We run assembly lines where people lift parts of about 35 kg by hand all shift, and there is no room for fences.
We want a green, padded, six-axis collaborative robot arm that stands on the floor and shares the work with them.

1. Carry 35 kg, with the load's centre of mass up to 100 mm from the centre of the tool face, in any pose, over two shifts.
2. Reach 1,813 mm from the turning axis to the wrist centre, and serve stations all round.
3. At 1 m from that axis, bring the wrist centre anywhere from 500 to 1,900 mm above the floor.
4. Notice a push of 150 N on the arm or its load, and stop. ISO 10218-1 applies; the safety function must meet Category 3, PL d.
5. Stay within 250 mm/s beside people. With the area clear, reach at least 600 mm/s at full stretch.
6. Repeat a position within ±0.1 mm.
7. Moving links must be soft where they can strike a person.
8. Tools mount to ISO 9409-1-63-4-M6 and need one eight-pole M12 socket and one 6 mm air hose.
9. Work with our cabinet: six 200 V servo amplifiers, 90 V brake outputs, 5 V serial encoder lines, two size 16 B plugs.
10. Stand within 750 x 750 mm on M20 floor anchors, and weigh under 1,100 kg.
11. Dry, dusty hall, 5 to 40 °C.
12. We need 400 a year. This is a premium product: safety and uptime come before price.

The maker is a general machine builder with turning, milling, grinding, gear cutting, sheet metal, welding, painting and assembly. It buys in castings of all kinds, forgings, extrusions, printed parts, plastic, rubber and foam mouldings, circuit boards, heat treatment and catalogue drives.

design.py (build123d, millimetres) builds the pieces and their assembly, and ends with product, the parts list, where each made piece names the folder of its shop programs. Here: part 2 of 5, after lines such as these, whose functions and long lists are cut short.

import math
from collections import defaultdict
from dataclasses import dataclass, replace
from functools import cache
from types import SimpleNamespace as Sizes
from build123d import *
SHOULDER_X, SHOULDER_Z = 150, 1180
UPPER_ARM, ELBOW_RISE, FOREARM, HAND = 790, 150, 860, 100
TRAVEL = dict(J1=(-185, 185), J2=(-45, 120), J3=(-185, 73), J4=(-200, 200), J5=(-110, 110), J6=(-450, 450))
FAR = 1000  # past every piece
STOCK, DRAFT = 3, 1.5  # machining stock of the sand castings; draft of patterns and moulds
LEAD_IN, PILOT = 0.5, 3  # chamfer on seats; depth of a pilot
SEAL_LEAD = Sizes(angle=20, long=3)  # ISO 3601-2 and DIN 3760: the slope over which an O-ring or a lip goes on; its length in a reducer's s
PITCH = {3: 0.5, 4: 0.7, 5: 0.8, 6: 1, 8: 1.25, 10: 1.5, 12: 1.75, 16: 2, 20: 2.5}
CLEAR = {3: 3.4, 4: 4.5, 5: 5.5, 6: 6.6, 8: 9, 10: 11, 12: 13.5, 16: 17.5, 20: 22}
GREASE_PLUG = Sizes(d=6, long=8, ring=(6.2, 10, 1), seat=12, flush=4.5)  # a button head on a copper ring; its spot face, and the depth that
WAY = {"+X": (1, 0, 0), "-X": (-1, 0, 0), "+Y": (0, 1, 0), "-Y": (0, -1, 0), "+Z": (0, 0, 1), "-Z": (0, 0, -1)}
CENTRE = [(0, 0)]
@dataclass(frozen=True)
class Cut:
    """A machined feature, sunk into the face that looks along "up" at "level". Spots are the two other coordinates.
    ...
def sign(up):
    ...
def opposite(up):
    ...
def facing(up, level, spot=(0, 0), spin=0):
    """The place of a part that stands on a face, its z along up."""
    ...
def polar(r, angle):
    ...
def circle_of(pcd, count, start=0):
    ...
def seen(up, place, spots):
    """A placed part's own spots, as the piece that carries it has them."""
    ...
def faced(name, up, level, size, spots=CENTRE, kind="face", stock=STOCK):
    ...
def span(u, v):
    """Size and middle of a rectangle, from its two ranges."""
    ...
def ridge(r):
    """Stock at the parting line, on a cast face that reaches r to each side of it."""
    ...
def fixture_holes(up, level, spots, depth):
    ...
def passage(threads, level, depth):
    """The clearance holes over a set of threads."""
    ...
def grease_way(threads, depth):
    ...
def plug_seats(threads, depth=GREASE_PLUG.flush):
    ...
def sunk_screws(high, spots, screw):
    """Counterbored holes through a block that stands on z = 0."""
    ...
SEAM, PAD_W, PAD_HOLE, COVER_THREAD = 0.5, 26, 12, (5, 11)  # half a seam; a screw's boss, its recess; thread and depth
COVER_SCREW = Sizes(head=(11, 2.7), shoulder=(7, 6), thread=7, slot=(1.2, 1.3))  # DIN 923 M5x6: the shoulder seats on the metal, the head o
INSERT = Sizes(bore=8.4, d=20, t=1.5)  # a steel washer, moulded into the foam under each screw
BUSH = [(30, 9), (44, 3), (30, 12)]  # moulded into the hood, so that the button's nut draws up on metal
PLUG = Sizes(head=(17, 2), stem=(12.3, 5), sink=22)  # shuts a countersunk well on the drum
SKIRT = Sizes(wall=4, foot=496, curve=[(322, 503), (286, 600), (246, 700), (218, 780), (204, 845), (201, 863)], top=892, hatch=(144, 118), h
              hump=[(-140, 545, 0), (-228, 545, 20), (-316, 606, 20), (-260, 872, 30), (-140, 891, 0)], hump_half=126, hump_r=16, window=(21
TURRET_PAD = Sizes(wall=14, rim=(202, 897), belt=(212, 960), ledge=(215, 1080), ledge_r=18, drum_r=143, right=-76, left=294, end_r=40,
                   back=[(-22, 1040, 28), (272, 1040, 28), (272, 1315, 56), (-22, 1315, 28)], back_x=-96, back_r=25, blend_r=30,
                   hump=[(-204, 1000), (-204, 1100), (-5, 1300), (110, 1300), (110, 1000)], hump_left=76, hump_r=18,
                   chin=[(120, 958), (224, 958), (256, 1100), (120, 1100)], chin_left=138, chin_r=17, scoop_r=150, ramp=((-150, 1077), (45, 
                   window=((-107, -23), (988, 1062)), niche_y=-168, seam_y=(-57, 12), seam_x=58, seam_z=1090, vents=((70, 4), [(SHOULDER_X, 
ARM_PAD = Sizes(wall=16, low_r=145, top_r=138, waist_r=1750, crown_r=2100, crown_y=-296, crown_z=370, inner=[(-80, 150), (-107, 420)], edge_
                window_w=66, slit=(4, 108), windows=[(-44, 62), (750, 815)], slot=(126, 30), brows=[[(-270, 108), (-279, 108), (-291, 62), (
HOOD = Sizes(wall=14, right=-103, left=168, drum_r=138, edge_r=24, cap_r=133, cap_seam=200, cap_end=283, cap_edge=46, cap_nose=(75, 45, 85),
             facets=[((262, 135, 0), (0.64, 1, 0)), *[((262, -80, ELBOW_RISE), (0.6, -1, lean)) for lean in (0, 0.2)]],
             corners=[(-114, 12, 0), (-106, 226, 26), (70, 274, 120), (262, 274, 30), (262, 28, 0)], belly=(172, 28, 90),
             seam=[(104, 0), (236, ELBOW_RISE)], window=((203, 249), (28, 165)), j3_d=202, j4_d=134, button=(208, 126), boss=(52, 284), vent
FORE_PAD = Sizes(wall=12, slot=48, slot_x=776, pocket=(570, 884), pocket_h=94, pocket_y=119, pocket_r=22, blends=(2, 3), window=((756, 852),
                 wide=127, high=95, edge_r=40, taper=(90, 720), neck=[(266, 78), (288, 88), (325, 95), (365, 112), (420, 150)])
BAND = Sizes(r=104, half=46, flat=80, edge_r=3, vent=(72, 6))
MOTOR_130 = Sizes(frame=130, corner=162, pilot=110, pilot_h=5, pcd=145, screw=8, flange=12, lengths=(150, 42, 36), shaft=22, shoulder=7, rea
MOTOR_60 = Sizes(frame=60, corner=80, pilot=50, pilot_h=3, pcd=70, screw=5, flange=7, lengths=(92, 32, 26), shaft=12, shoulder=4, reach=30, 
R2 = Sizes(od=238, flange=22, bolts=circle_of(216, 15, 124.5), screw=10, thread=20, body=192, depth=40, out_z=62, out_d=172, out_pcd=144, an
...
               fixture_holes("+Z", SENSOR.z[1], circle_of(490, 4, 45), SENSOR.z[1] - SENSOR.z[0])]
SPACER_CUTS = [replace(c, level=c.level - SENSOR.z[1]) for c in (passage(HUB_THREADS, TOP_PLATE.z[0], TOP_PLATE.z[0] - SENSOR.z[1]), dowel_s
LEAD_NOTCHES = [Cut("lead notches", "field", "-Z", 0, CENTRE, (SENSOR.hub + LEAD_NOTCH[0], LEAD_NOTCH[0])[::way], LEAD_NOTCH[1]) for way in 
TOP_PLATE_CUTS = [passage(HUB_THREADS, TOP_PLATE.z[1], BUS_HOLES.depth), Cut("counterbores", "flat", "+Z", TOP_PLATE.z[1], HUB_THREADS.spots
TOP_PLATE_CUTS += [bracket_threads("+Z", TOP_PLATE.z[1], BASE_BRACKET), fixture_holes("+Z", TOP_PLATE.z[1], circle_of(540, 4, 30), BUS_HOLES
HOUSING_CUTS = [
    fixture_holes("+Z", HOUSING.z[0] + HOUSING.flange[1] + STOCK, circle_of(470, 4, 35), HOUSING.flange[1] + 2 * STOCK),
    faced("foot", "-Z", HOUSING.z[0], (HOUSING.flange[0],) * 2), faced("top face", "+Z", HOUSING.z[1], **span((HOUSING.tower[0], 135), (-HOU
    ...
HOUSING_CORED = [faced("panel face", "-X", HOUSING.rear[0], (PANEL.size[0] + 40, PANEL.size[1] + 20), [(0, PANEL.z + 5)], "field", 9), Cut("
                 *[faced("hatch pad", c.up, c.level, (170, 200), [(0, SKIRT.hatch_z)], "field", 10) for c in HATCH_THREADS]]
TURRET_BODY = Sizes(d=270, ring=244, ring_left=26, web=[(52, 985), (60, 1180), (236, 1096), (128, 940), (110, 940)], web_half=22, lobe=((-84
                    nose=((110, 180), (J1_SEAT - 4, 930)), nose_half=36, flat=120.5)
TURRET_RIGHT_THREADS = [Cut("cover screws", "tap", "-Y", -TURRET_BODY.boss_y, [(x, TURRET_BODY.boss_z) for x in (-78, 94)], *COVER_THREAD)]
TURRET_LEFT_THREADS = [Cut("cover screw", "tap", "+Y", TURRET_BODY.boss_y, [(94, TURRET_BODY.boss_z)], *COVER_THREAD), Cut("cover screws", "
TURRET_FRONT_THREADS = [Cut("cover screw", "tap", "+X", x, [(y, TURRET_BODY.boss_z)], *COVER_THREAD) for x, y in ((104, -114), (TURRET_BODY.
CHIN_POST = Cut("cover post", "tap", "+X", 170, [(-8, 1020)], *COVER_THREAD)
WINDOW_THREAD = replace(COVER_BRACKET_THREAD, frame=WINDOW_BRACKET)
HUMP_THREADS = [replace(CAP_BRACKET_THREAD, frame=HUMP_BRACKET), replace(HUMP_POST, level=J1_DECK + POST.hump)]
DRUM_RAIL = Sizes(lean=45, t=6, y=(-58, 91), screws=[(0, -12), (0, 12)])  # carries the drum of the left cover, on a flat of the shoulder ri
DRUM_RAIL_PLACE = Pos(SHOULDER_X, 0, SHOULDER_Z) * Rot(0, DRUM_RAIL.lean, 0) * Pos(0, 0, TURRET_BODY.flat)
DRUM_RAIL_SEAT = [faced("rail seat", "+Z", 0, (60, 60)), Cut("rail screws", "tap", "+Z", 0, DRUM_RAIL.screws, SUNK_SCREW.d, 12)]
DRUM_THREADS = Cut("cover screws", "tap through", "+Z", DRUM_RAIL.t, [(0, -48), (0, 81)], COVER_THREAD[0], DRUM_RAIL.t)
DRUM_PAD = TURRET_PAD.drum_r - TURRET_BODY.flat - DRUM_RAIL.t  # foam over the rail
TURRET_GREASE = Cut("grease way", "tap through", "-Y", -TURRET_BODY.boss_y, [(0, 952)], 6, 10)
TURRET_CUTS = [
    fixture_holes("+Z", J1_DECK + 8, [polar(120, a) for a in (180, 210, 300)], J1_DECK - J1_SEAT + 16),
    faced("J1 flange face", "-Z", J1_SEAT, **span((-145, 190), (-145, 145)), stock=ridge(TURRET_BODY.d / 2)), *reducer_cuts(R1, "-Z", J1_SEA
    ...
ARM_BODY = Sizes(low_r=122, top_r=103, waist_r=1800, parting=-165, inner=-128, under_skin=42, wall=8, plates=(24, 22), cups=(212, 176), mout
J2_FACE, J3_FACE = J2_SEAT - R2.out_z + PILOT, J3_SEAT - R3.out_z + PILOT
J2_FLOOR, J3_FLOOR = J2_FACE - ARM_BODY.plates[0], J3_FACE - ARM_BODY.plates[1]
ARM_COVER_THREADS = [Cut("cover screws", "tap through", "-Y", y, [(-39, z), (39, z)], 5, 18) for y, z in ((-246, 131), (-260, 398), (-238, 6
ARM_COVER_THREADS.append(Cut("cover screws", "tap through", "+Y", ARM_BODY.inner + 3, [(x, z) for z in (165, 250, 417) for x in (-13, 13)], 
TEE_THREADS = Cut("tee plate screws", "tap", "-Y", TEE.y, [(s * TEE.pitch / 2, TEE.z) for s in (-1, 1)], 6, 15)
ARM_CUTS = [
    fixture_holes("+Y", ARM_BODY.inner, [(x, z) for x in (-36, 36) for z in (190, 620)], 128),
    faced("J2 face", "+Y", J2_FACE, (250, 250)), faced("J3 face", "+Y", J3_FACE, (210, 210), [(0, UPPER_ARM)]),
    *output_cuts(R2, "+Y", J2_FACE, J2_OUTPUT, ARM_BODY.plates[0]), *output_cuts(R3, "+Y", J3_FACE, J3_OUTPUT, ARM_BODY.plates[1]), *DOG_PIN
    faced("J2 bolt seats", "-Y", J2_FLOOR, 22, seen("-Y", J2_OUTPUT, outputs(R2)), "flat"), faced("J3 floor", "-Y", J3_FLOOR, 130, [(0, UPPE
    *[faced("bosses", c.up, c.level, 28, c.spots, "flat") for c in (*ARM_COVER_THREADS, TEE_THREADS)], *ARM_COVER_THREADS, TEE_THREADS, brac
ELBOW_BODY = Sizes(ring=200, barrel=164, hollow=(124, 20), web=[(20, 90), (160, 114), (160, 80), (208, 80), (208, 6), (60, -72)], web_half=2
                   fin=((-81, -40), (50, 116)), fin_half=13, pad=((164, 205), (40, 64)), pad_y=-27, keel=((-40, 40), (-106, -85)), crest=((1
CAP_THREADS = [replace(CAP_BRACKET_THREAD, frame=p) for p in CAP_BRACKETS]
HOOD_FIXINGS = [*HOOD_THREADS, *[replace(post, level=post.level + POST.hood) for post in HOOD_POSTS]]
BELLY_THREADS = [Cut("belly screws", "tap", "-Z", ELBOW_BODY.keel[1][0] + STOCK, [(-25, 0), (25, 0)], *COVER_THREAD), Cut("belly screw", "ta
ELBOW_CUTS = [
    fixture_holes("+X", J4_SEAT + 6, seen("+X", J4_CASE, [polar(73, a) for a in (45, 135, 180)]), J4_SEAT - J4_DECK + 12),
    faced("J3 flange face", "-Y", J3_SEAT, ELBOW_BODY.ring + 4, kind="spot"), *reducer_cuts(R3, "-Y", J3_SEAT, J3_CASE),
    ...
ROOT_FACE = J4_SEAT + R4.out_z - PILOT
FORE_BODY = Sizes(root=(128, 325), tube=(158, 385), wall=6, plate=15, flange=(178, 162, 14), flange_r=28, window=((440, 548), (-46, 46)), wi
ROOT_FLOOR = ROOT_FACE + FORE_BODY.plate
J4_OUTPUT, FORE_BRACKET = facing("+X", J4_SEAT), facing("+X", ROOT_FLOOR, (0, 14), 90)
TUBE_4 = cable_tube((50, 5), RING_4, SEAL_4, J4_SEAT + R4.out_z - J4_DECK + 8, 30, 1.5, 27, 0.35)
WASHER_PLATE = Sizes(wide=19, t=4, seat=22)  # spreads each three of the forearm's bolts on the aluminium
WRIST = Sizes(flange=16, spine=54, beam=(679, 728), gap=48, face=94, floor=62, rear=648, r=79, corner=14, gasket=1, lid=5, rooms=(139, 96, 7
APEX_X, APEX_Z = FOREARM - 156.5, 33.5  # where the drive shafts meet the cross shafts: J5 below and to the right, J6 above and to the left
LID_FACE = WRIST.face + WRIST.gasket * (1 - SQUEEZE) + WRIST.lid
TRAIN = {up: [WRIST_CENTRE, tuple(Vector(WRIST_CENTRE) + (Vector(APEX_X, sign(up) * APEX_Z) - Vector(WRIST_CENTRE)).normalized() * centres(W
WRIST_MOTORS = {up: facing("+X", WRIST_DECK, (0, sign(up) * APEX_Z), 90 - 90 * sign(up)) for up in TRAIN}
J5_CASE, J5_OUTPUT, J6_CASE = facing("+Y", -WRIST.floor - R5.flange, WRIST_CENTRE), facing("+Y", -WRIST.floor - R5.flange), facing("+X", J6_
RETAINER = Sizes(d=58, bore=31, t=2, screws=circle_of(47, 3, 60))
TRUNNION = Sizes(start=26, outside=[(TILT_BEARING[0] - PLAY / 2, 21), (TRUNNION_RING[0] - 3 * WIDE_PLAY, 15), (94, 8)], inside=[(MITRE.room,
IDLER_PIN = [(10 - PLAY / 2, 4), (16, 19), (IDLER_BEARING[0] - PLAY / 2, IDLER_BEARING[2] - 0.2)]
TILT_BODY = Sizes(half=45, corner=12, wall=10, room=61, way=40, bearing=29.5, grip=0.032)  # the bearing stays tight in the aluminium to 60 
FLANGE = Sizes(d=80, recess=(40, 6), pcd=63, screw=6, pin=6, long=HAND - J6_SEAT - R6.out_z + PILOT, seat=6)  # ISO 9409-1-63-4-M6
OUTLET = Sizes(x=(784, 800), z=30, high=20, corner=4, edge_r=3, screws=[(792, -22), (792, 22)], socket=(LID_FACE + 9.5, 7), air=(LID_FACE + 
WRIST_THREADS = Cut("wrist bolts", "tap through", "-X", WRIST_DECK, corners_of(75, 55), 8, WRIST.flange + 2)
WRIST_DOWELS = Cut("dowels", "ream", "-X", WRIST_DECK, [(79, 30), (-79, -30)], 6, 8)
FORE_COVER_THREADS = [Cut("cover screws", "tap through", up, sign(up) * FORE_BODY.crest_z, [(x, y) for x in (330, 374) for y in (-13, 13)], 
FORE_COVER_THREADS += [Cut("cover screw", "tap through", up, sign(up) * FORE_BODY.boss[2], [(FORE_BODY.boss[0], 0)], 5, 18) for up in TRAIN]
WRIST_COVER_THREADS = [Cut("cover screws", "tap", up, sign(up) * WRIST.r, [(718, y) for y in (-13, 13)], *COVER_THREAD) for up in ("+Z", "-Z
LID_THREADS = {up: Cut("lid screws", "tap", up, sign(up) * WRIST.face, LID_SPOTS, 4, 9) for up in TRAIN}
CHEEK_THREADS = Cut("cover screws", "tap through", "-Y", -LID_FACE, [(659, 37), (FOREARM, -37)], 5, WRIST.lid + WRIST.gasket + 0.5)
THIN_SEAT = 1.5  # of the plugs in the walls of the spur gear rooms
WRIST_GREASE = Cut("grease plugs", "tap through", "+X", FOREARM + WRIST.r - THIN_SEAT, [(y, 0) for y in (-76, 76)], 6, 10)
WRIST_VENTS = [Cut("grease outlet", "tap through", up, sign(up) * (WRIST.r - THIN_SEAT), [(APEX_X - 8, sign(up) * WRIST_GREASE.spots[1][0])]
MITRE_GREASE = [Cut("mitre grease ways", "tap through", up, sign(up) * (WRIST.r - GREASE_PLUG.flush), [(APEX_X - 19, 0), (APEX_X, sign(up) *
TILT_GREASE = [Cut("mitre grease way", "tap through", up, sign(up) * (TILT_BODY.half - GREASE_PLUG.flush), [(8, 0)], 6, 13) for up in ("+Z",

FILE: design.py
J5_THREADS = Cut("reducer screws", "tap through", "-Y", -WRIST.floor, seen("-Y", J5_CASE, R5.bolts), R5.screw, WRIST.floor - WRIST.gap)
TRUNNION_GROOVE = Cut("O-ring recess", "pocket", "+Y", WRIST.floor, [WRIST_CENTRE], TRUNNION_RING[0] + 4, TRUNNION_RING[1] * (1 - SQUEEZE))
TRUNNION_THREADS = Cut("trunnion screws", "tap through", "+Y", WRIST.floor, seen("+Y", facing("+Y", 0, WRIST_CENTRE), TRUNNION.screws), 5, WRIST.floor - WRIST.gap)
RETAINER_THREADS = {up: Cut("retainer screws", "tap", up, sign(up) * WRIST.floor, seen(up, facing(up, 0, TRAIN[up][2]), RETAINER.screws), 4, 9) for up in TRAIN}
IDLER_THREADS = {up: Cut("idler screw", "tap through", up, sign(up) * WRIST.floor, [TRAIN[up][1]], 5, WRIST.floor - WRIST.gap) for up in TRAIN}
OUTLET_THREADS = Cut("outlet screws", "tap through", "+Y", LID_FACE, OUTLET.screws, 4, WRIST.lid + 1.5)
HOSE_CLIP = Sizes(d=7, t=0.6, wide=9, reach=9)  # squeezes the hose by 0.2
CLIP_THREAD = replace(OUTLET_THREADS, name="clip screw", spots=[(664, OUTLET.air[1] - HOSE_CLIP.reach)])
BAND_THREADS = [Cut("band screws", "tap", up, sign(up) * TILT_BODY.half, [(x, y) for x in (-28, 50) for y in (-27, 27)], *COVER_THREAD) for up in ("+Z", "-Z")]

FOREARM_CUTS = [
    fixture_holes("+X", WRIST_DECK + 6, [(80, -33), (-80, 33)], FORE_BODY.flange[2] + 10),
    faced("wrist face", "+X", WRIST_DECK, (190, 170), stock=ridge(FORE_BODY.flange[1] / 2)), replace(WRIST_THREADS, kind="drill", up="+X", size=CLEAR[8], depth=FORE_BODY.flange[2] + 6), replace(WRIST_DOWELS, up="+X", depth=9),
    faced("root face", "-X", ROOT_FACE, (140, 140), stock=ridge(FORE_BODY.flange[1] / 2)), *output_cuts(R4, "-X", ROOT_FACE, J4_OUTPUT, FORE_BODY.plate - STOCK),
    Cut("tube recess", "seat", "-X", ROOT_FACE + PILOT, CENTRE, *TUBE_4.recess), Cut("cable way", "pocket", "-X", ROOT_FACE, CENTRE, TUBE_4.liner[0][0] + 1, FORE_BODY.plate + 1),
    faced("bolt seats", "+X", ROOT_FLOOR - 1, WASHER_PLATE.seat, seen("+X", J4_OUTPUT, outputs(R4)), "flat", 1), replace(bracket_threads("-X", ROOT_FACE, FORE_BRACKET), kind="tap through", depth=FORE_BODY.plate),
    faced("wrist bolt seats", "-X", WRIST_DECK - FORE_BODY.flange[2], 18, WRIST_THREADS.spots, "flat", 6),
    *FORE_COVER_THREADS]
WRIST_CUTS = [fixture_holes("+Y", WRIST.face + 5, [(x, z) for x in (612, 634, 812) for z in (-66, 66)], 2 * WRIST.face + 10), faced("rear face", "-X", WRIST_DECK, (190, 170), stock=ridge(WRIST.r)), WRIST_THREADS, WRIST_DOWELS]
for up, (wheel_at, idler_at, pinion_at) in TRAIN.items():
    floor = sign(up) * WRIST.floor
    WRIST_CUTS += [
        Cut("mitre room", "flat", "-X", WRIST_DECK, [(0, pinion_at[1])], MITRE.room, APEX_X + 17 - WRIST_DECK), *motor_cuts(MOTOR_60, "-X", WRIST_DECK, WRIST_MOTORS[up]),
        Cut("drive shaft bearings", "seat", "-X", WRIST_DECK + MOTOR_60.pilot_h + 1, [(0, pinion_at[1])], SHAFT_BEARING[1], APEX_X - MITRE.apex - WRIST_DECK - MOTOR_60.pilot_h - 1),
        faced("lid face", up, sign(up) * WRIST.face, **span((WRIST.rear - 5, FOREARM + WRIST.r + 3), (-WRIST.r - 3, WRIST.r + 3)), stock=ridge(WRIST.r)),
        *[Cut("gear room", "pocket", up, sign(up) * WRIST.face, [at], d, WRIST.face - WRIST.floor) for at, d in zip(TRAIN[up], WRIST.rooms)],
        Cut("mitre room", "flat", up, floor, [pinion_at], MITRE.room, WRIST.floor + 15), Cut("cross shaft bearings", "seat", up, floor, [pinion_at], SHAFT_BEARING[1], WRIST.floor - MITRE.apex),
        Cut("J5 reducer seat" if up == "-Y" else "trunnion seat", "seat", up, floor, [wheel_at], R5.body if up == "-Y" else TRUNNION_RING[0], WRIST.floor - WRIST.gap + 1, sealed=up == "-Y"),
        Cut("idler pin seat", "seat", up, floor, [idler_at], 10, IDLER_PIN[0][1] + 0.5), IDLER_THREADS[up], RETAINER_THREADS[up], LID_THREADS[up]]
WRIST_CUTS += [J5_THREADS, TRUNNION_THREADS, Cut("room for a cover screw", "flat", "-Y", -WRIST.face, CHEEK_THREADS.spots[:1], 8, 3), *WRIST_COVER_THREADS, TRUNNION_GROOVE,
               *[cut for c in (WRIST_GREASE, *WRIST_VENTS) for cut in (plug_seats(c, THIN_SEAT), c)],
               *[cut for c in MITRE_GREASE for cut in (plug_seats(c), *grease_way(c, abs(c.level) - APEX_Z - MITRE.room / 2 + 2))]]
J5_FACE = -WRIST.floor - R5.flange + R5.out_z
J6_REDUCER_SEAT, J6_THREADS = reducer_cuts(R6, "+X", J6_SEAT, J6_CASE)
TILT_CUTS = [
    Cut("gear room", "pocket", "+Y", TILT_BODY.half, CENTRE, TILT_BODY.room, TILT_BODY.half - J5_FACE - TILT_BODY.wall), Cut("seal seat", "seat", "+Y", TILT_BODY.half, CENTRE, *SEAL_5[1:]),
    Cut("bearing seat", "seat", "+Y", TILT_BODY.half - SEAL_5[2], CENTRE, TILT_BEARING[1] - TILT_BODY.grip, TILT_BODY.half - SEAL_5[2] - TILT_BODY.bearing),
    Cut("output pilot", "seat", "-Y", -TILT_BODY.half, CENTRE, R5.out_d, TILT_BODY.half + J5_FACE), Cut("output bolt holes", "drill", "-Y", J5_FACE, outputs(R5), CLEAR[R5.out_screw], TILT_BODY.wall),
    J6_REDUCER_SEAT, J6_THREADS, Cut("mitre way", "pocket", "+X", J6_SEAT - R6.depth - 1, CENTRE, TILT_BODY.way, 18), *BAND_THREADS, *map(plug_seats, TILT_GREASE), *TILT_GREASE, output_socket(R5, "-Y", J5_FACE, J5_OUTPUT)]
FLANGE_CUTS = [
    Cut("screw holes", "drill", "+Z", FLANGE.long, outputs(R6), CLEAR[R6.out_screw], FLANGE.long - PILOT), Cut("counterbores", "flat", "+Z", FLANGE.long, outputs(R6), 8, FLANGE.seat),
    Cut("tool screws", "tap", "+Z", FLANGE.long, circle_of(FLANGE.pcd, 4, 45), FLANGE.screw, 7.5), Cut("tool pin", "ream", "+Z", FLANGE.long, [(FLANGE.pcd / 2, 0)], FLANGE.pin, 6)]
FLANGE_SOCKET = output_socket(R6, "-Z", PILOT, Location())
OUTLET_TOP = LID_FACE + OUTLET.high
OUTLET_SOCKET = Cut("socket thread", "tap through", "+X", OUTLET.x[1], [OUTLET.socket], BULKHEAD.thread, OUTLET.x[1] - OUTLET.x[0])
OUTLET_AIR = [Cut("air way", "tap through", up, x, [OUTLET.air], FITTING.thread, OUTLET_SOCKET.depth / 2) for up, x in zip(("-X", "+X"), OUTLET.x)]
OUTLET_CUTS = [replace(cut, up="+Y", level=OUTLET_TOP) for cut in sunk_screws(OUTLET.high, OUTLET.screws, OUTLET_THREADS.size)]


# ---------------------------------------------------------------- features, added to the part that is being built
def level_plane(axis, level):
    """A plane across an axis, whose sketch coordinates are the two other axes."""
    return {"X": Plane.YZ.offset(level), "Y": Plane.XZ.offset(-level), "Z": Plane.XY.offset(level)}[axis[-1]]


def rod(axis, spots, d, a, b, mode=Mode.ADD):
    with Locations(*[facing("+" + axis[-1], (a + b) / 2, s) for s in spots]):
        Cylinder(d / 2, abs(b - a), mode=mode)


def countersink(spots, level, d, head, mode=Mode.ADD):
    with Locations(*[(*spot, level) for spot in spots]):
        Cone(d / 2, head / 2, (head - d) / 2, align=(Align.CENTER, Align.CENTER, Align.MAX), mode=mode)


def slab(x, y, z, mode=Mode.ADD):
    with Locations((sum(x) / 2, sum(y) / 2, sum(z) / 2)):
        Box(abs(x[1] - x[0]), abs(y[1] - y[0]), abs(z[1] - z[0]), mode=mode)


def oblong(axis, level, size, spots=CENTRE, r=0):
    with BuildSketch(level_plane(axis, level)) as outline:
        with Locations(*spots):
            RectangleRounded(*size, r) if r else Rectangle(*size)
    return outline.sketch


def discs(axis, level, d, spots=CENTRE):
    with BuildSketch(level_plane(axis, level)) as outline:
        with Locations(*spots):
            Circle(d / 2)
    return outline.sketch


def figure(plane, points):
    with BuildSketch(plane) as outline:
        with BuildLine():
            Polyline(*points, close=True)
        make_face()
    return outline.sketch


def drafted(outline, up, height, mode=Mode.ADD):
    """A cast feature that rises from the parting."""
    for face in outline.faces():
        extrude(face if face.normal_at().dot(Vector(WAY[up])) > 0 else -face, amount=abs(height), taper=DRAFT, mode=mode)


def core_depth(cut):
    """How deep the drill goes for a blind thread or a reamed hole."""
    return cut.depth + (2.5 * PITCH[cut.size] if cut.kind == "tap" else 1.5)


def core_size(cut):
    return round(20 * (cut.size - (0.2 if cut.kind == "ream" else PITCH[cut.size]))) / 20


FIELD_CORNER, SEAL_SLOPE = 11, math.tan(math.radians(SEAL_LEAD.angle))


def sink(*cuts):
    for cut in cuts:
        if cut.kind in ("face", "field"):
            extrude(oblong(cut.up, cut.floor, cut.size, cut.spots, FIELD_CORNER * (cut.kind == "field")), amount=cut.depth + 0.5, dir=WAY[cut.up], mode=Mode.SUBTRACT)
            continue
        rod(cut.up, cut.spots, cut.size, cut.level + sign(cut.up) * 0.5 * (cut.kind in ("spot", "flat")), cut.floor, Mode.SUBTRACT)
        if cut.kind in ("tap", "ream"):
            rod(cut.up, cut.spots, core_size(cut), cut.floor, cut.level - sign(cut.up) * core_depth(cut), Mode.SUBTRACT)
        if cut.kind == "seat":
            wide, long = (SEAL_LEAD.long * SEAL_SLOPE, SEAL_LEAD.long) if cut.sealed else (LEAD_IN, LEAD_IN)
            with Locations(*[facing(cut.up, cut.level - sign(cut.up) * long / 2, s) for s in cut.spots]):
                Cone(cut.size / 2, cut.size / 2 + wide, long, mode=Mode.SUBTRACT)


def stepped(steps, inward=False, nose=0):
    """(r, z) along a row of (diameter, length), with a lead-in at each end, or a seal's nose at the far one."""
    points, z, edge = [], 0, LEAD_IN * (1 if inward else -1)
    for d, length in steps:
        points += [(d / 2, z), (d / 2, z + length)]
        z += length
    first, last = points[0][0], points[-1][0]
    return [(first + edge, 0), (first, LEAD_IN), *points[1:-1], (last, z - (nose / SEAL_SLOPE or LEAD_IN)), (last + (-nose or edge), z)]


def length_of(steps):
    return sum(length for _, length in steps)


def turned(outside, inside=None, nose=0):
    """A round piece along z; inside is a row of steps, or one bore."""
    if isinstance(inside, (int, float)):
        inside = [(inside, length_of(outside))]
    back = stepped(inside, True) if inside else [(0, 0), (0, length_of(outside))]
    revolve(figure(Plane.XZ, stepped(outside, nose=nose) + back[::-1]), Axis.Z)


# ---------------------------------------------------------------- outer bodies; "inset" gives the room inside
def side(y):
    """The plane at y, for sketches in x and z; it extrudes toward -y."""
    return Plane.XZ.offset(-y)


def rim_at(part, axis, end):
    return part.faces().sort_by(axis)[end].outer_wire().edges()


def rounded_outline(corners, plane, inset=0):
    """A polygon of (u, v, radius) corners, drawn in by inset."""
    with BuildSketch(plane) as outline:
        with BuildLine():
            Polyline(*[c[:2] for c in corners], close=True)
        make_face()
        for u, v, r in corners:
            if r:
                fillet(outline.vertices().sort_by_distance((u, v, 0))[0], r)
        if inset:
            offset(amount=-inset)
    return outline.sketch


def belt_outline(a, b, plane):
    """Two circles (u, v, radius) and the tangents between them."""
    lean = math.degrees(math.acos((a[2] - b[2]) / math.dist(a[:2], b[:2])))
    way = math.degrees(math.atan2(b[1] - a[1], b[0] - a[0]))
    at = lambda c, angle: Vector(c[:2]) + Vector(polar(c[2], way + angle))
    with BuildSketch(plane) as outline:
        with BuildLine():
            ThreePointArc(at(a, lean), at(a, 180), at(a, -lean))
            Line(at(a, -lean), at(b, -lean))
            ThreePointArc(at(b, -lean), at(b, 0), at(b, lean))
            Line(at(b, lean), at(a, lean))
        make_face()
    return outline.sketch


def bone_outline(low_r, top_r, waist_r, plane):
    """The upper arm from the side: two round ends and a hollow waist that runs into both."""
    a, b = low_r + waist_r, top_r + waist_r
    v = (a * a - b * b + UPPER_ARM**2) / (2 * UPPER_ARM)
    centre, top = Vector(math.sqrt(a * a - v * v), v), Vector(0, UPPER_ARM)
    p, q, waist = centre * (low_r / a), top + (centre - top) * (top_r / b), centre - Vector(waist_r, 0)
    other = lambda point: (-point.X, point.Y)
    with BuildSketch(plane) as outline:
        with BuildLine():
            ThreePointArc(other(p), (0, -low_r), p)
            ThreePointArc(p, waist, q)
            ThreePointArc(q, (0, UPPER_ARM + top_r), other(q))
            ThreePointArc(other(q), other(waist), other(p))
        make_face()
    return outline.sketch


def arm_crown(inset):
    """The ball whose surface is the upper arm's outer face."""
    s = ARM_PAD
    with BuildPart() as ball:
        with Locations((0, s.crown_y + s.crown_r, s.crown_z)):
            Sphere(s.crown_r - inset)
    return ball.part


@cache
def arm_skin(inset=0):
    s = ARM_PAD
    (y0, z0), (y1, z1) = [(y - inset, z) for y, z in s.inner]
    with BuildPart() as skin:
        extrude(bone_outline(s.low_r - inset, s.top_r - inset, s.waist_r + inset, side(0)), amount=FAR / 2, dir=(0, -1, 0))
        add(arm_crown(inset), mode=Mode.INTERSECT)
        with BuildSketch(Plane.YZ):
            with BuildLine():
                Spline((y0, z0), (y1, z1), tangents=[(0, 1), (0, 1)])
                Polyline((y1, z1), (y1, FAR), (1, FAR), (1, -FAR), (y0, -FAR), (y0, z0))
            make_face()
        extrude(amount=FAR, both=True, mode=Mode.SUBTRACT)
        fillet(rim_at(skin, Axis.Y, 0), s.edge_r - inset)
        inner = [e for e in skin.edges() if e.bounding_box().min.Y > y1 - 1 and e.bounding_box().size.Z > 1]
        if not inset:
            fillet(inner, s.inner_r)
    return skin.part


@cache
def forearm_skin(inset=0):
    s = FORE_PAD
    floor = s.pocket_y - inset
    with BuildPart() as skin:
        root, wide = s.neck[0][0], s.wide - inset
        extrude(prong_outline(0, root, s.high - inset), amount=wide + 1, both=True)
        with BuildSketch():
            with BuildLine():
                for way in (1, -1):
                    TangentArc((s.taper[1], way * wide), (root - s.wall, way * (s.taper[0] - inset)), tangent=(-1, 0))
                Line((root - s.wall, s.taper[0] - inset), (root - s.wall, inset - s.taper[0]))
                Polyline((s.taper[1], wide), (FAR, wide), (FAR, -wide), (s.taper[1], -wide))
            make_face()
        extrude(amount=s.high + 1, both=True, mode=Mode.INTERSECT)
        fillet([e for e in skin.edges() if e.bounding_box().size.X > 1], s.edge_r - inset)
        neck = [(x, r - inset) for x, r in s.neck]
        with BuildSketch(Plane.XZ):
            with BuildLine():
                Spline(*neck)
                Polyline(neck[-1], (root - 1, neck[-1][1]), (root - 1, neck[0][1]), neck[0])
            make_face()
        revolve(axis=Axis.X, mode=Mode.SUBTRACT)
        for up in ("+Y", "-Y"):
            pocket = oblong("Y", sign(up) * floor, **span((s.pocket[0] - inset, s.pocket[1] + inset), (-s.pocket_h / 2 - inset, s.pocket_h / 2 + inset)), r=s.pocket_r + inset).face()
            extrude(pocket if up == "-Y" else -pocket, amount=2 * s.wall, taper=-25, mode=Mode.SUBTRACT)
            if not inset:
                fillet([e for e in skin.edges(Select.LAST) if min(abs(v.Y) for v in e.vertices()) > floor + 1 and abs(e.center().Z) < s.pocket_h / 2 + 7 and e.center().X > s.pocket[0] - 7], s.blends[1])
                fillet(skin.faces().filter_by(Plane.XZ).sort_by_distance(pocket.center())[0].edges(), s.blends[0])
    return skin.part


def prong_outline(y, rear, r, corner=0):
    """The wrist from the side: square at the rear, round about J5."""
    with BuildSketch(side(y)) as outline:
        with BuildLine():
            Polyline((FOREARM, r), (rear, r), (rear, -r), (FOREARM, -r))
            ThreePointArc((FOREARM, -r), (FOREARM + r, 0), (FOREARM, r))
        make_face()
        if corner:
            fillet(outline.vertices().group_by(Axis.X)[0], corner)
    return outline.sketch


def cushion(outline, length, right_r, left_r):
    """A side outline drawn out toward -y, with rounded edges at its ends."""
    with BuildPart() as pad:
        extrude(outline, amount=length, dir=(0, -1, 0))
        for end, r in ((0, right_r), (-1, left_r)):
            if r > 0:
                fillet(rim_at(pad, Axis.Y, end), r)
    return pad.part


@cache
def hood_skin(inset=0):
    s = HOOD
    with BuildSketch(side(s.left - inset)) as outline:
        add(rounded_outline(s.corners, Plane.XY))
        add(belt_outline((0, 0, s.drum_r), s.belly, Plane.XY))
        fillet(outline.vertices().sort_by_distance((s.corners[0][0], s.drum_r / 2, 0))[0], s.edge_r)
        if inset:
            offset(amount=-inset)
    x, z, r = s.cap_nose
    with BuildPart() as skin:
        add(cushion(outline.sketch, s.left - s.right - 2 * inset, s.edge_r - inset, s.edge_r - inset))
        cheek = belt_outline((0, 0, s.cap_r - inset), (*s.cheek[:2], s.cheek[2] - inset), side(s.cap_seam - inset))
        add(cushion(cheek, s.cap_seam - inset, 0, s.cheek_r - inset))
        for at, normal in s.facets:
            split(bisect_by=Plane(at, z_dir=normal).offset(-inset), keep=Keep.BOTTOM)
        add(cushion(belt_outline((0, 0, s.cap_r - inset), (x, z, r - inset), side(s.cap_end - inset)), s.cap_end - inset, 0, s.cap_edge - inset))
    return skin.part


@cache
def turret_skin(inset=0):
    s = TURRET_PAD
    r, right, below = s.drum_r - inset, s.right + inset, s.rim[1] - inset
    corners = lambda points, radius: [(*p, radius + 4) for p in points]
    with BuildPart() as back:
        extrude(rounded_outline(s.back, Plane.YZ.offset(SHOULDER_X), inset), amount=SHOULDER_X - s.back_x - inset, dir=WAY["-X"])
        fillet(rim_at(back, Axis.X, 0), s.back_r - inset)
    start, end = [(x, z - inset) for x, z in s.ramp]
    with BuildPart() as ramp:  # the ledge rises toward the upper arm
        with BuildSketch(side(0)):
            with BuildLine():
                TangentArc(start, end, tangent=(1, 0))
                Polyline(end, (end[0], s.belt[1]), (start[0], s.belt[1]), start)
            make_face()
        extrude(amount=s.ledge[0])
        rod("Z", CENTRE, 2 * (s.belt[0] - 1 - inset), *ALL, Mode.INTERSECT)
        fillet(ramp.edges().sort_by_distance((-s.ledge[0] / 4, -s.ledge[0], end[1]))[0], s.ledge_r - inset)
    with BuildPart() as flute:  # the collar stands upright beside the chin
        slab((s.flute_x - inset, FAR), (-FAR, right), ALL)
        rod("Z", CENTRE, 2 * (s.rim[0] - 1 - inset), *ALL, Mode.SUBTRACT)
    with BuildPart() as skin:
        with BuildSketch(Plane.YZ) as collar:
            Polygon((0, below), (s.rim[0] - inset, below), (s.belt[0] - inset, s.belt[1]), (s.ledge[0] - inset, s.ledge[1] - inset), (0, s.ledge[1] - inset), align=None)
            fillet(collar.vertices().sort_by(Axis.X)[-1], s.ledge_r - inset)
        revolve(axis=Axis.Z)
        add(ramp.part)
        add(flute.part, mode=Mode.SUBTRACT)
        slab((-FAR, s.window[0][1] + 2 + inset), (-FAR, s.niche_y + inset), (s.window[1][0] - 2 - inset, s.window[1][1] + 2 + inset), Mode.SUBTRACT)
        add(cushion(discs("Y", s.left - inset, 2 * r, [SHOULDER]), s.left - inset - right, 0, s.end_r - inset))
        add(back.part)
        if not inset:
            off_axis = lambda p: math.dist((p.X, p.Z), SHOULDER)
            fillet([e for e in skin.edges() if e.bounding_box().min.Y > s.ledge[0] and e.bounding_box().max.X < SHOULDER_X and abs(off_axis(e @ 0.5) - r) < 7], s.blend_r)
        add(cushion(rounded_outline(corners(s.hump, s.hump_r), side(s.hump_left - inset), inset), s.hump_left - inset - right, s.hump_r - inset, s.hump_r - inset))
        add(cushion(rounded_outline(corners(s.chin, s.chin_r), side(s.chin_left - inset), inset), s.chin_left - inset - right, s.chin_r - inset, s.chin_r - inset))
        sweep = Vector(SHOULDER) + Vector(polar(s.drum_r, 90 - TRAVEL["J2"][1]))  # the scoop in which the upper arm swings
        extrude(belt_outline((*SHOULDER, s.scoop_r + inset), (sweep.X, sweep.Y, s.scoop_r + inset), side(right)), amount=FAR, dir=WAY["-Y"], mode=Mode.SUBTRACT)
    return skin.part


@cache
def skirt_skin(inset=0):
    s = SKIRT
    curve, rear = [(r - inset, z) for r, z in s.curve], -s.curve[0][0]
    sheet = inset * math.cos(math.radians(s.lean))  # the cone's wall is measured level
    flank = [(x, s.hump_half - sheet + (x - rear) * math.tan(math.radians(s.draft))) for x in (rear, 0)]
    with BuildPart() as hump:
        extrude(rounded_outline(s.hump, side(0), sheet), amount=2 * s.hump_half, both=True)
        extrude(figure(Plane.XY, flank + [(x, -y) for x, y in flank[::-1]]), amount=FAR, dir=WAY["+Z"], mode=Mode.INTERSECT)
        fillet(rim_at(hump, Axis.Y, 0) + rim_at(hump, Axis.Y, -1), s.hump_r - sheet)
    with BuildPart() as skin:
        with BuildSketch(Plane.YZ):
            with BuildLine():
                Spline(*curve)
                Polyline(curve[-1], (curve[-1][0], s.top + inset), (0, s.top + inset), (0, s.foot - inset), (curve[0][0], s.foot - inset), curve[0])
            make_face()
        revolve(axis=Axis.Z)
        add(hump.part)
    return skin.part


# ---------------------------------------------------------------- covers: skinned polyurethane foam, cut from the outer bodies
ALL = (-FAR, 2 * FAR)


def beside(axis, level, way):
    """All that lies on one side of a seam."""
    with BuildPart() as room:
        slab(*[(level + way * SEAM, way * 2 * FAR) if a == axis else ALL for a in "XYZ"])
    return room.part


def vent_slots(vents, z):
    size, spots = vents
    with BuildPart() as slots:
        extrude(oblong("Z", z[0], size, spots), amount=z[1] - z[0], taper=-DRAFT)
    return slots.part


def turret_side(way):
    """All that lies to one side of the upright seam."""
    s, gap = TURRET_PAD, way * SEAM
    with BuildPart() as region:
        if way < 0:
            slab((-FAR / 2, FAR / 2), (-FAR / 2, FAR / 2), (0, 1.5 * FAR))
        mode = Mode.ADD if way > 0 else Mode.SUBTRACT
        slab(ALL, (s.seam_y[1] + gap, FAR), ALL, mode)
        slab((s.seam_x + gap, FAR), (s.seam_y[0] + gap, FAR), ALL, mode)
        slab((s.seam_x + gap, FAR), ALL, (s.seam_z + gap, 2 * FAR), mode)
    return region.part

def turret_cover(region, pull, fixings, **more):
    s = TURRET_PAD
    with BuildPart() as openings:
        rod("Y", [SHOULDER], 2 * (s.drum_r - s.wall) + 1, s.right - 1, s.right + s.wall + 1)
        extrude(oblong("Y", -TURRET_BODY.boss_y, **span(*s.window)), amount=s.ledge[0] / 2)
    with BuildPart() as rib:  # carries the drum's round inside past the seam, so that the core draws
        slab((s.seam_x, SHOULDER_X - 12), ALL, (SHOULDER_Z, 2 * FAR))
        add(turret_skin(s.wall / 2), mode=Mode.INTERSECT)
        rod("Y", [SHOULDER], 2 * (s.drum_r - s.wall) - 1, *ALL, Mode.SUBTRACT)
    return Sizes(skin=turret_skin, wall=s.wall, region=region, pull=pull, fixings=fixings, openings=openings.part, extra=rib.part, **more)


def drum_groove():
    """Left by the rib of the core on which the drum's two inserts stand."""
    with BuildPart() as groove:
        slab((-INSERT.d / 4, INSERT.d / 4), (TURRET_PAD.right - 1, DRUM_THREADS.spots[1][1] + INSERT.d / 4), (0, DRUM_RAIL.t + COVER_SCREW.shoulder[1] - INSERT.t))
    return DRUM_RAIL_PLACE * groove.part


def left_turret_cover():
    s, drum = TURRET_PAD, replace(DRUM_THREADS, frame=DRUM_RAIL_PLACE)
    top, chin = SHOULDER_Z + s.drum_r, replace(CHIN_POST, level=CHIN_POST.level + POST.hood)
    return turret_cover(turret_side(1), "+Y", [*TURRET_LEFT_THREADS, *TURRET_FRONT_THREADS, chin, drum], vents=vent_slots(s.vents, (top - 1.5 * s.wall, top + 3 * s.wall)), slanted=drum.places, plugs=drum.places[1:], recess=drum_groove())


def right_turret_cover(hump):
    """Collar and hump part along the top of the cable window, so both go on round the laid harness."""
    s, gap = TURRET_PAD, SEAM if hump else -SEAM
    with BuildPart() as region:
        add(turret_side(-1))
        slab((-FAR, s.seam_x - gap), ALL, (s.window[1][1] + gap, 2 * FAR), Mode.INTERSECT if hump else Mode.SUBTRACT)
    return turret_cover(region.part, "-Y", HUMP_THREADS if hump else [*TURRET_RIGHT_THREADS, *TURRET_FRONT_THREADS, WINDOW_THREAD])


def arm_half(way):
    s = ARM_PAD
    with BuildPart() as openings:
        for z, r in ((0, ARM_BODY.low_r), (UPPER_ARM, ARM_BODY.top_r)):
            rod("Y", [(0, z)], 2 * r + 2, s.inner[0][0] + 1, ARM_BODY.inner)
        for z in s.windows:
            extrude(oblong("Y", ARM_BODY.parting, **span((-s.window_w / 2, s.window_w / 2), z), r=4), amount=s.low_r)
        for edge in (1, -1):  # the lower brow is a flap
            extrude(oblong("Y", ARM_BODY.parting, (s.slit[0], s.slit[1] / 2), [(edge * (s.window_w / 2 + 1), 0.75 * s.slit[1])]), amount=ARM_BODY.parting - s.crown_y)
        extrude(oblong("Y", ARM_BODY.parting, s.slot, [(0, TEE.z + 1)], s.slot[1] / 2 - 1), amount=s.low_r)
    with BuildPart() as brows:
        for points in s.brows:
            extrude(figure(Plane.YZ, points), amount=s.window_w / 2 + 2, both=True)
    ports = [(facing("-Y", y, (way * 9, z)), 7) for y, z in ((-249, -72), (-243, 835))] * (way > 0)
    return Sizes(skin=arm_skin, wall=s.wall, region=beside("X", 0, way), pull="+X" if way > 0 else "-X", fixings=ARM_COVER_THREADS, openings=openings.part, extra=brows.part, ports=ports)


def hood_half(way):
    s = HOOD
    (x0, z0), (x1, z1) = [(x, z + way * SEAM) for x, z in s.seam]
    with BuildPart() as region:
        extrude(figure(side(s.cap_seam - SEAM), [(-FAR, z0), (x0, z0), (x1, z1), (FAR, z1), (FAR, way * FAR), (-FAR, way * FAR)]), amount=FAR, dir=WAY["-Y"])
    with BuildPart() as openings:
        rod("Y", CENTRE, s.j3_d, s.right - 1, s.right + s.wall + 4)
        rod("X", [J4_AXIS], s.j4_d, J4_SEAT, FORE_PAD.neck[0][0])
        extrude(oblong("Y", s.right + s.edge_r + 10, **span(*s.window), r=4), amount=2 * s.edge_r)
        add(vent_slots(s.vents, (s.corners[1][1] - s.wall, s.boss[1])))
    with BuildPart() as boss:
        rod("Z", [s.button], s.boss[0], s.boss[1] - s.wall, s.boss[1])
        fillet(rim_at(boss, Axis.Z, -1), 6)
    with BuildPart() as hole:
        rod("Z", [s.button], BUSH[0][0], s.boss[1] - 3 * s.wall, s.boss[1] + 1)
    return Sizes(skin=hood_skin, wall=s.wall, region=region.part, pull="+Z" if way > 0 else "-Z", fixings=HOOD_FIXINGS if way > 0 else BELLY_THREADS, openings=openings.part, extra=boss.part, recess=hole.part, bushes=[BUSH_PLACE] * (way > 0))


def elbow_cap():
    return Sizes(skin=hood_skin, wall=HOOD.wall, region=beside("Y", HOOD.cap_seam, 1), pull="+Y", fixings=CAP_THREADS)


def forearm_half(way):
    s = FORE_PAD
    with BuildPart() as openings:
        slab((s.slot_x, FOREARM + 2 * BAND.r), (-s.slot, s.slot), (-2 * BAND.r, 2 * BAND.r))
        if way > 0:
            extrude(oblong("Y", LID_FACE, **span(*s.window), r=4), amount=-4 * s.wall)
    ports = [(facing("+X", FOREARM + s.high, spot), GREASE_PLUG.seat) for spot in WRIST_GREASE.spots if spot[0] * way > 0]
    return Sizes(skin=forearm_skin, wall=s.wall, region=beside("Y", 0, way), pull="+Y" if way > 0 else "-Y", fixings=[*FORE_COVER_THREADS, *WRIST_COVER_THREADS, CHEEK_THREADS], openings=openings.part, ports=ports)


def cover_screws(cover):
    """The places of the threads that lie under this cover."""
    return [place for cut in cover.fixings for place in cut.places if cover.region.solid().is_inside(place.position)]


def cover_inserts(cover):
    """What is moulded in: piece, shape and place."""
    washers = [("Cover insert", make_cover_insert, place * Pos(0, 0, COVER_SCREW.shoulder[1] - INSERT.t)) for place in cover_screws(cover)]
    return washers + [("Button bush", make_button_bush, place) for place in getattr(cover, "bushes", [])]


def screw_boss(place, pull):
    """A post over a thread, run along the pull into the wall."""
    run = heading(place.inverse(), pull)
    ranges = [[-PAD_W / 2, PAD_W / 2], [-PAD_W / 2, PAD_W / 2], [0, FAR / 2]]
    with BuildPart() as boss:
        slab(*[(a + min(way, 0) * FAR / 2, b + max(way, 0) * FAR / 2) for (a, b), way in zip(ranges, run)])
    return place * boss.part


def moulding(cover):
    """A cover without its holes."""
    with BuildPart() as room:
        add(cover.skin(cover.wall))
        for place in cover_screws(cover):
            add(screw_boss(place, cover.pull), mode=Mode.SUBTRACT)
    with BuildPart() as shell:
        add(cover.skin())
        add(room.part, mode=Mode.SUBTRACT)
        for name, mode in (("extra", Mode.ADD), ("openings", Mode.SUBTRACT), ("recess", Mode.SUBTRACT), ("region", Mode.INTERSECT)):
            if hasattr(cover, name):
                add(getattr(cover, name), mode=mode)
    return shell.part


def screw_well(place, cover):
    """The hole in the pad over a thread, and the well in which the head sinks."""
    with BuildPart() as well:
        rod("Z", CENTRE, INSERT.bore, -1, COVER_SCREW.shoulder[1])
        rod("Z", CENTRE, PAD_HOLE, COVER_SCREW.shoulder[1], FAR / 2)
        if place in getattr(cover, "plugs", []):
            countersink(CENTRE, DRUM_PAD, PAD_HOLE, PLUG.sink)
    return place * well.part


def fixing_rooms(cover):
    return [screw_well(place, cover) for place in cover_screws(cover)] + [place * make() for _, make, place in cover_inserts(cover)]


def finished_cover(cover):
    with BuildPart() as part:
        add(moulding(cover))
        add(fixing_rooms(cover), mode=Mode.SUBTRACT)
        if hasattr(cover, "vents"):
            add(cover.vents, mode=Mode.SUBTRACT)
        for place, d in getattr(cover, "ports", []):
            with Locations(place):
                Cylinder(d / 2, 3 * cover.wall, mode=Mode.SUBTRACT)
    return part.part


def make_left_turret_cover():
    return finished_cover(left_turret_cover())


def make_right_turret_cover():
    return finished_cover(right_turret_cover(hump=False))


def make_hump_cover():
    return finished_cover(right_turret_cover(hump=True))


def make_front_arm_cover():
    return finished_cover(arm_half(1))


def make_rear_arm_cover():
    return finished_cover(arm_half(-1))


def make_elbow_hood():
    return finished_cover(hood_half(1))


def make_elbow_belly():
    return finished_cover(hood_half(-1))


def make_elbow_cap():
    return finished_cover(elbow_cap())


def make_left_forearm_cover():
    return finished_cover(forearm_half(1))


def make_right_forearm_cover():
    return finished_cover(forearm_half(-1))


def wrist_band():
    return Sizes(region=beside("Z", 0, 1), pull="+Z", fixings=BAND_THREADS)


def band_moulding():
    with BuildPart() as band:
        rod("Y", CENTRE, 2 * BAND.r, -BAND.half, BAND.half)
        fillet(band.edges().filter_by(GeomType.CIRCLE), BAND.edge_r)
        slab((-FAR, BAND.flat), ALL, (SEAM, FAR), Mode.INTERSECT)
        slab((-TILT_BODY.half - SEAM, FAR), ALL, (0, TILT_BODY.half), Mode.SUBTRACT)
        rod("Z", [(BAND.vent[0], 0)], BAND.vent[1], 0, BAND.r, Mode.SUBTRACT)
    return band.part


def make_wrist_band():
    with BuildPart() as band:
        add(band_moulding())
        add(fixing_rooms(wrist_band()), mode=Mode.SUBTRACT)
    return band.part


def make_button_bush():
    with BuildPart() as bush:
        turned(BUSH, BUTTON.hole)
    return bush.part


# ---------------------------------------------------------------- base
def pedestal_casting():
    s = PEDESTAL
    neck = (s.flange, s.top - s.flange)
    with BuildPart() as casting:
        drafted(oblong("Z", neck[0], (BASE_SIDE, BASE_SIDE), r=BASE_CORNER), "-Z", s.flange + STOCK)
        rod("Z", CENTRE, s.neck[1], *neck)
        drafted(oblong("Z", neck[1], (BASE_SIDE, BASE_SIDE), r=BASE_CORNER), "+Z", s.flange + STOCK)
        fillet([e for e in casting.edges().filter_by(GeomType.CIRCLE) if abs(2 * e.radius - s.neck[1]) < 1], s.fillet)
        for size in ((2 * s.rib[1], s.rib[0]), (s.rib[0], 2 * s.rib[1])):
            extrude(oblong("Z", neck[0], size, r=s.fillet), amount=neck[1] - neck[0])
        Hole(s.neck[0] / 2)
    return casting.part


def make_pedestal():
    with BuildPart() as pedestal:
        add(pedestal_casting())
        sink(*PEDESTAL_CUTS)
    return pedestal.part


def make_bottom_plate():
    low, high = BOTTOM_PLATE.z
    with BuildPart() as plate:
        extrude(oblong("Z", low, (BASE_SIDE, BASE_SIDE), r=BASE_CORNER), amount=high - low)
        sink(*BOTTOM_PLATE_CUTS)
    return plate.part


def sensor_windows():
    s = SENSOR
    with BuildSketch() as windows:
        Circle(s.window / 2)
        Rectangle(2 * s.bar, 2 * s.bar, mode=Mode.INTERSECT)
        Circle(s.hub / 2, mode=Mode.SUBTRACT)
        Rectangle(s.d, s.leg, mode=Mode.SUBTRACT)
        Rectangle(s.leg, s.d, mode=Mode.SUBTRACT)
        fillet(windows.vertices(), s.corner)
    return windows.sketch


def sensor_slots():
    """Each slot frees the cross bar of one T-shaped leg."""
    with BuildSketch() as slots:
        with PolarLocations(SENSOR.slot[0], 4):
            SlotOverall(*SENSOR.slot[1:], rotation=90)
    return slots.sketch


def make_sensor_body():
    with BuildPart() as sensor:
        rod("Z", CENTRE, SENSOR.d, *SENSOR.z)
        extrude(sensor_windows(), amount=FAR, dir=WAY["+Z"], mode=Mode.SUBTRACT)
        extrude(sensor_slots(), amount=FAR, mode=Mode.SUBTRACT)
        sink(*SENSOR_CUTS)
    return sensor.part


def make_sensor_spacer():
    with BuildPart() as spacer:
        turned(*SPACER)
        sink(*SPACER_CUTS, *LEAD_NOTCHES)
    return spacer.part


def sensor_seal_sides():
    """The inside and the outside of its section, from the foot up."""
    s = SENSOR_SEAL
    r, foot, top = SENSOR.d / 2 - s.press, SENSOR.z[0] - s.press, TOP_PLATE.z[0] + s.press
    return [(r, foot), (r, s.knee), (s.reach, top)], [(r + s.wall, foot), (r + s.wall, s.knee), (s.reach + s.lip, top)]


def make_sensor_seal():
    inside, outside = sensor_seal_sides()
    with BuildPart() as seal:
        revolve(figure(Plane.XZ, inside + outside[::-1]), Axis.Z)
    return seal.part


def make_top_plate():
    with BuildPart() as plate:
        rod("Z", CENTRE, TOP_PLATE.d, *TOP_PLATE.z)
        sink(*TOP_PLATE_CUTS, BUS_HOLES, GLAND_THREADS, BREATHER_HOLE, BREATHER_THREAD, dowel_sockets(SPACER_DOWELS))
        with Locations(*GUARD_PLACES):
            Hole(GUARD_THREAD.size / 2, GUARD_THREAD.depth)
            Hole(core_size(GUARD_THREAD) / 2, core_depth(GUARD_THREAD))
    return plate.part


def make_sensor_guard():
    r = TOP_PLATE.d / 2
    with BuildPart() as guard:
        with BuildSketch(Plane.XZ.rotated((0, 0, -GUARD.arc / 2))):
            with Locations((r + GUARD.t / 2, sum(GUARD.z) / 2)):
                Rectangle(GUARD.t, GUARD.z[1] - GUARD.z[0])
        revolve(axis=Axis.Z, revolution_arc=GUARD.arc)
        with Locations(*GUARD_PLACES[: len(GUARD.screws)]):
            Cylinder(CLEAR[GUARD_THREAD.size] / 2, 4 * GUARD.t, mode=Mode.SUBTRACT)
    return guard.part


def make_sensor_board():
    with BuildPart() as board:
        extrude(oblong("Z", 0, BOARD.size), amount=BOARD.t)
        rod("Z", BOARD.holes, BOARD.hole, 0, BOARD.t, Mode.SUBTRACT)
        extrude(oblong("Z", 0, BOARD.notch, [(-BOARD.bus[0], -BOARD.size[1] / 2)], BOARD.notch_r), amount=BOARD.t, mode=Mode.SUBTRACT)  # clears the bus plug of the board below
    return board.part


def housing_body(inset, roof):
    """The cone of the J1 housing, with the connector box and the tower of the stop behind, and a tower on each side for the hatch."""
    s, low = HOUSING, HOUSING.z[0] - STOCK
    with BuildPart() as body:
        revolve(figure(Plane.XZ, [(0, low), (s.cone[0] - inset, low), (s.cone[1] - inset, s.z[1] + STOCK), (0, s.z[1] + STOCK)]), Axis.Z)
        x, wide = s.tower
        drafted(oblong("Z", low, **span((x + inset, 0), (inset - wide / 2, wide / 2 - inset)), r=24 - inset), "+Z", s.z[1] + STOCK - low)
        slab(ALL, ALL, (roof, 2 * FAR), Mode.SUBTRACT)
        x, wide, top = s.rear
        drafted(oblong("Z", low, **span((x - ridge(top - low) + 2 * inset, 0), (inset - wide / 2, wide / 2 - inset)), r=20 - inset), "+Z", top - low - inset)
        y, wide, top = s.sides
        drafted(oblong("Z", low, (wide + 12 - 2 * inset, 2 * (y + ridge(top - low) - 2 * inset)), r=20 - inset), "+Z", top - low - inset)
    return body.part


def j1_housing_casting():
    s = HOUSING
    with BuildPart() as casting:
        add(housing_body(0, FAR))
        drafted(discs("Z", s.z[0] - STOCK, s.flange[0]), "+Z", s.flange[1] + 2 * STOCK)
        drafted(oblong("Z", s.sides[2] - STOCK, [v + 2 * STOCK for v in s.ears], r=10), "+Z", s.z[1] - s.sides[2] + 2 * STOCK)  # ears for the skirt's neck
        add(housing_body(s.wall, s.z[1] - s.roof - STOCK), mode=Mode.SUBTRACT)
        sink(*HOUSING_CORED)
    return casting.part


def make_j1_housing():
    with BuildPart() as housing:
        add(j1_housing_casting())
        sink(*HOUSING_CUTS)
    return housing.part


def hatch_outline(up, gap):
    return oblong("Y", sign(up) * HOUSING.sides[0], [v + 2 * gap for v in SKIRT.hatch], [(0, SKIRT.hatch_z)], SKIRT.hatch_r + gap)


def skirt_window():
    return oblong("X", HOUSING.rear[0], SKIRT.window, [(0, PANEL.z)], SKIRT.hatch_r)


def skirt_half(way):
    """A hard shell; a half ring is glued into its foot and into its neck."""
    with BuildPart() as shell:
        add(skirt_skin())
        add(skirt_skin(SKIRT.wall), mode=Mode.SUBTRACT)
        add(beside("X", 0, way), mode=Mode.INTERSECT)
        for up in ("+Y", "-Y"):
            extrude(hatch_outline(up, SEAM), amount=BASE_SIDE / 2, dir=WAY[up], mode=Mode.SUBTRACT)
        extrude(skirt_window(), amount=-BASE_SIDE / 2, mode=Mode.SUBTRACT)
    return shell.part


def make_front_skirt():
    return skirt_half(1)


def make_rear_skirt():
    return skirt_half(-1)


def skirt_ring_outline(end):
    with BuildSketch() as outline:
        Circle(SKIRT.curve[end][0] - SKIRT.wall - SKIRT.glue)
        Circle(SKIRT.rings[end], mode=Mode.SUBTRACT)
        split(bisect_by=Plane.YZ.offset(SEAM))
        with Locations(*SKIRT_THREADS[end].spots):
            Circle(CLEAR[SKIRT_THREADS[end].size + 1] / 2, mode=Mode.SUBTRACT)  # a size up, to set the seam
    return outline.sketch


def skirt_ring(end):
    with BuildPart() as ring:
        extrude(skirt_ring_outline(end), amount=SKIRT.ring_t)
    return ring.part


def make_skirt_foot_ring():
    return skirt_ring(0)


def make_skirt_neck_ring():
    return skirt_ring(-1)


def hatch_wells(wall=0):
    """The wells of the two screws, or with their wall the posts on which the hatch stands."""
    threads = HATCH_THREADS[1]
    with BuildPart() as wells:
        extrude(discs("Y", threads.level - SKIRT.well[1] + wall, SKIRT.well[0] + 2 * wall, threads.spots), amount=BASE_SIDE / 4, taper=-DRAFT / 2)
    return wells.part


def make_hatch():
    threads = HATCH_THREADS[1]
    with BuildPart() as hatch:
        extrude(hatch_outline("-Y", -2 * SEAM), amount=BASE_SIDE / 4, taper=-DRAFT / 2)
        add(skirt_skin(SKIRT.wall), mode=Mode.SUBTRACT)
        add(hatch_wells(SKIRT.well[1]))
        add(skirt_skin(), mode=Mode.INTERSECT)
        add(hatch_wells(), mode=Mode.SUBTRACT)
        sink(passage(threads, threads.level - SKIRT.well[1], SKIRT.well[1]))
    return hatch.part


def panel_threads():
    spots = [(u + a, v + b) for u, v in PANEL.sockets for a, b in SOCKET.screws] + [(PANEL.battery[0] + a, PANEL.battery[1] + b) for a, b in BATTERY.screws] + [PANEL.earth]
    return Cut("socket screws", "tap through", "+Z", PANEL.t, spots, 4, PANEL.t)


def panel_outline():
    with BuildSketch() as outline:
        RectangleRounded(*PANEL.size, 8)
        with Locations(*PANEL.sockets):
            RectangleRounded(*SOCKET.cutout, 2, mode=Mode.SUBTRACT)
        for spots, d in ((PANEL.screws, CLEAR[PANEL_THREADS.size]), ([*PANEL.sensors, PANEL.air], BULKHEAD.thread + 0.3), ([PANEL.battery], BATTERY.hole)):
            with Locations(*spots):
                Circle(d / 2, mode=Mode.SUBTRACT)
    return outline.sketch


def make_connector_panel():
    with BuildPart() as panel:
        extrude(panel_outline(), amount=PANEL.t)
        sink(panel_threads())
    return panel.part


# ---------------------------------------------------------------- links
def lying_barrel(axis, spot, d, ends, pull):
    """A cast barrel whose axis lies in the parting: its end faces carry a roof of stock, for draft."""
    extra = ridge(d / 2) - 0.2
    along, across = (ends[0] - extra, ends[1] + extra), (-FAR / 2, FAR / 2)
    with BuildPart() as barrel:
        for up in "+-":
            drafted(oblong(pull, 0, **(span(along, across) if axis == "X" else span(across, along))), up + pull, d / 2 + 1)
        rod(axis, [spot], d, along[0] - 1, along[1] + 1, Mode.INTERSECT)
    return barrel.part


def both_ways(outline, right, left, pull="Y"):
    drafted(outline, "-" + pull, right)
    drafted(outline, "+" + pull, left)


def turret_casting():
    """Solid where the core of the J1 gear room lies."""
    s = TURRET_BODY
    with BuildPart() as casting:
        drafted(oblong("Y", 0, **span(*s.lobe), r=8), "+Y", s.lobe_end + STOCK)
        rod("Z", CENTRE, 2 * s.lobe_r, J1_SEAT, SHOULDER_Z, Mode.INTERSECT)  # the motor's lobe follows the inside of the cover
        add(lying_barrel("Z", (0, 0), s.d, (J1_SEAT, J1_DECK), "Y"))
        both_ways(rounded_outline([(*p, 6) for p in s.web], side(0)), s.web_half, s.web_half)
        both_ways(discs("Y", 0, s.ring, [SHOULDER]), J2_SEAT - STOCK, s.ring_left)
        drafted(oblong("Y", 0, (MOTOR_130.frame + 8,) * 2, [SHOULDER], 14), "+Y", J2_DECK + STOCK)
        both_ways(oblong("Y", 0, **span(*s.nose), r=3), s.nose_half, s.nose_half)
        for cut in (*TURRET_RIGHT_THREADS, TURRET_LEFT_THREADS[0], TURRET_GREASE):
            drafted(discs("Y", 0, s.boss + 6, cut.spots), cut.up, s.boss_y + STOCK)
        drafted(discs("Y", J2_SEAT - STOCK, R2.body - 2 * STOCK, [SHOULDER]), "+Y", R2.depth + 1, Mode.SUBTRACT)
    return casting.part


def make_turret():
    with BuildPart() as leaning:
        add(DRUM_RAIL_PLACE.inverse() * turret_casting())
        sink(*DRUM_RAIL_SEAT)
    with BuildPart() as turret:
        add(DRUM_RAIL_PLACE * leaning.part)
        sink(*TURRET_CUTS)
    return turret.part


def arm_outline(y, inset):
    s = ARM_BODY
    return bone_outline(s.low_r - inset, s.top_r - inset, s.waist_r + inset, side(y))


def upper_arm_outside():
    s, slope = ARM_BODY, math.tan(math.radians(DRAFT))
    with BuildPart() as body:
        loft([arm_outline(y, slope * abs(y - s.parting)) for y in (s.inner, s.parting, ARM_PAD.crown_y)], ruled=True)
        add(arm_crown(s.under_skin), mode=Mode.INTERSECT)
        fillet(rim_at(body, Axis.Y, 0), s.wall)
        for z, r, face in ((0, s.low_r, J2_FACE), (UPPER_ARM, s.top_r, J3_FACE)):
            drafted(discs("Y", s.inner, 2 * r - 3, [(0, z)]), "+Y", face + STOCK - s.inner)
        for cut in ARM_COVER_THREADS:
            drafted(discs("Y", cut.level - sign(cut.up) * 10, s.boss, cut.spots), cut.up, 10 + STOCK)
    return body.part


def upper_arm_mouths(y):
    """The openings in the outer face, for the bolts, the cables and the prints of the core."""
    s = ARM_BODY
    with BuildSketch(side(y)) as mouths:
        Circle(s.mouths[0] / 2)
        RectangleRounded(*s.slot, s.slot[0] / 2 - 2, align=(Align.CENTER, Align.MIN))
        with Locations((0, UPPER_ARM)):
            Circle(s.mouths[1] / 2)
    return mouths.sketch


def upper_arm_posts():
    """Two ribs in the shoulder cup, which end in the posts of the tee plate."""
    s = ARM_BODY
    with BuildPart() as posts:
        for spot in TEE_THREADS.spots:
            root = Vector(spot).normalized() * (s.low_r - s.wall - 2)
            extrude(belt_outline((*spot, s.wall - 2), (root.X, root.Y, s.wall - 2), side(J2_FLOOR)), amount=J2_FLOOR - s.rib_y, dir=WAY["-Y"])
        rod("Y", TEE_THREADS.spots, s.post, J2_FLOOR, TEE.y - STOCK)
    return posts.part


def upper_arm_room():
    s = ARM_BODY
    with BuildPart() as room:
        extrude(arm_outline(s.inner - s.wall, s.wall + 1), amount=FAR / 4, dir=WAY["-Y"])
        add(arm_crown(s.under_skin + s.wall), mode=Mode.INTERSECT)
        for z, d, floor in zip((0, UPPER_ARM), s.cups, (J2_FLOOR, J3_FLOOR)):
            rod("Y", [(0, z)], d, floor - STOCK, s.parting)
        extrude(upper_arm_mouths(s.parting), amount=s.parting - ARM_PAD.crown_y, dir=WAY["-Y"])
    return room.part


def make_upper_arm():
    with BuildPart() as arm:
        add(upper_arm_outside())
        add(upper_arm_room(), mode=Mode.SUBTRACT)
        add(upper_arm_posts())
        sink(*ARM_CUTS)
    return arm.part

def elbow_casting():
    """Solid where the core of the J4 gear room lies."""
    s = ELBOW_BODY
    with BuildPart() as casting:
        both_ways(discs("Y", 0, s.ring), J3_SEAT - STOCK, J3_DECK + STOCK)
        both_ways(rounded_outline([(*p, 5) for p in s.web], side(0)), s.web_half, s.web_half)
        for up in ("+Y", "-Y"):
            drafted(rounded_outline([(*p, 8) for p in s.recess], side(sign(up) * s.web_half)), opposite(up), s.web_half - 7, Mode.SUBTRACT)
        add(lying_barrel("X", J4_AXIS, s.barrel, (J4_DECK, J4_SEAT), "Y"))
        drafted(oblong("Y", 0, **span(*s.lobe), r=6), "+Y", s.lobe_end)
        for lug in (s.fin, s.keel, s.crest):
            both_ways(oblong("Y", 0, **span(*lug), r=2), s.fin_half, s.fin_half)
        drafted(oblong("Y", -s.web_half, **span(*s.pad), r=5), "-Y", s.pad_y - STOCK + s.web_half)
        drafted(discs("Y", J3_SEAT - STOCK, R3.body - 2 * STOCK), "+Y", R3.depth + 1, Mode.SUBTRACT)
        drafted(discs("Y", J3_SEAT, s.hollow[0]), "+Y", s.hollow[1] - J3_SEAT, Mode.SUBTRACT)
    return casting.part


def make_elbow_housing():
    with BuildPart() as housing:
        add(elbow_casting())
        sink(*ELBOW_CUTS)
    return housing.part


def forearm_profile(inset, start, end):
    (d0, x0), (d1, x1) = FORE_BODY.root, FORE_BODY.tube
    return figure(Plane.XY, [(start, 0), (start, d0 / 2 - inset), (x0, d0 / 2 - inset), (x1, d1 / 2 - inset), (end, d1 / 2 - inset), (end, 0)])
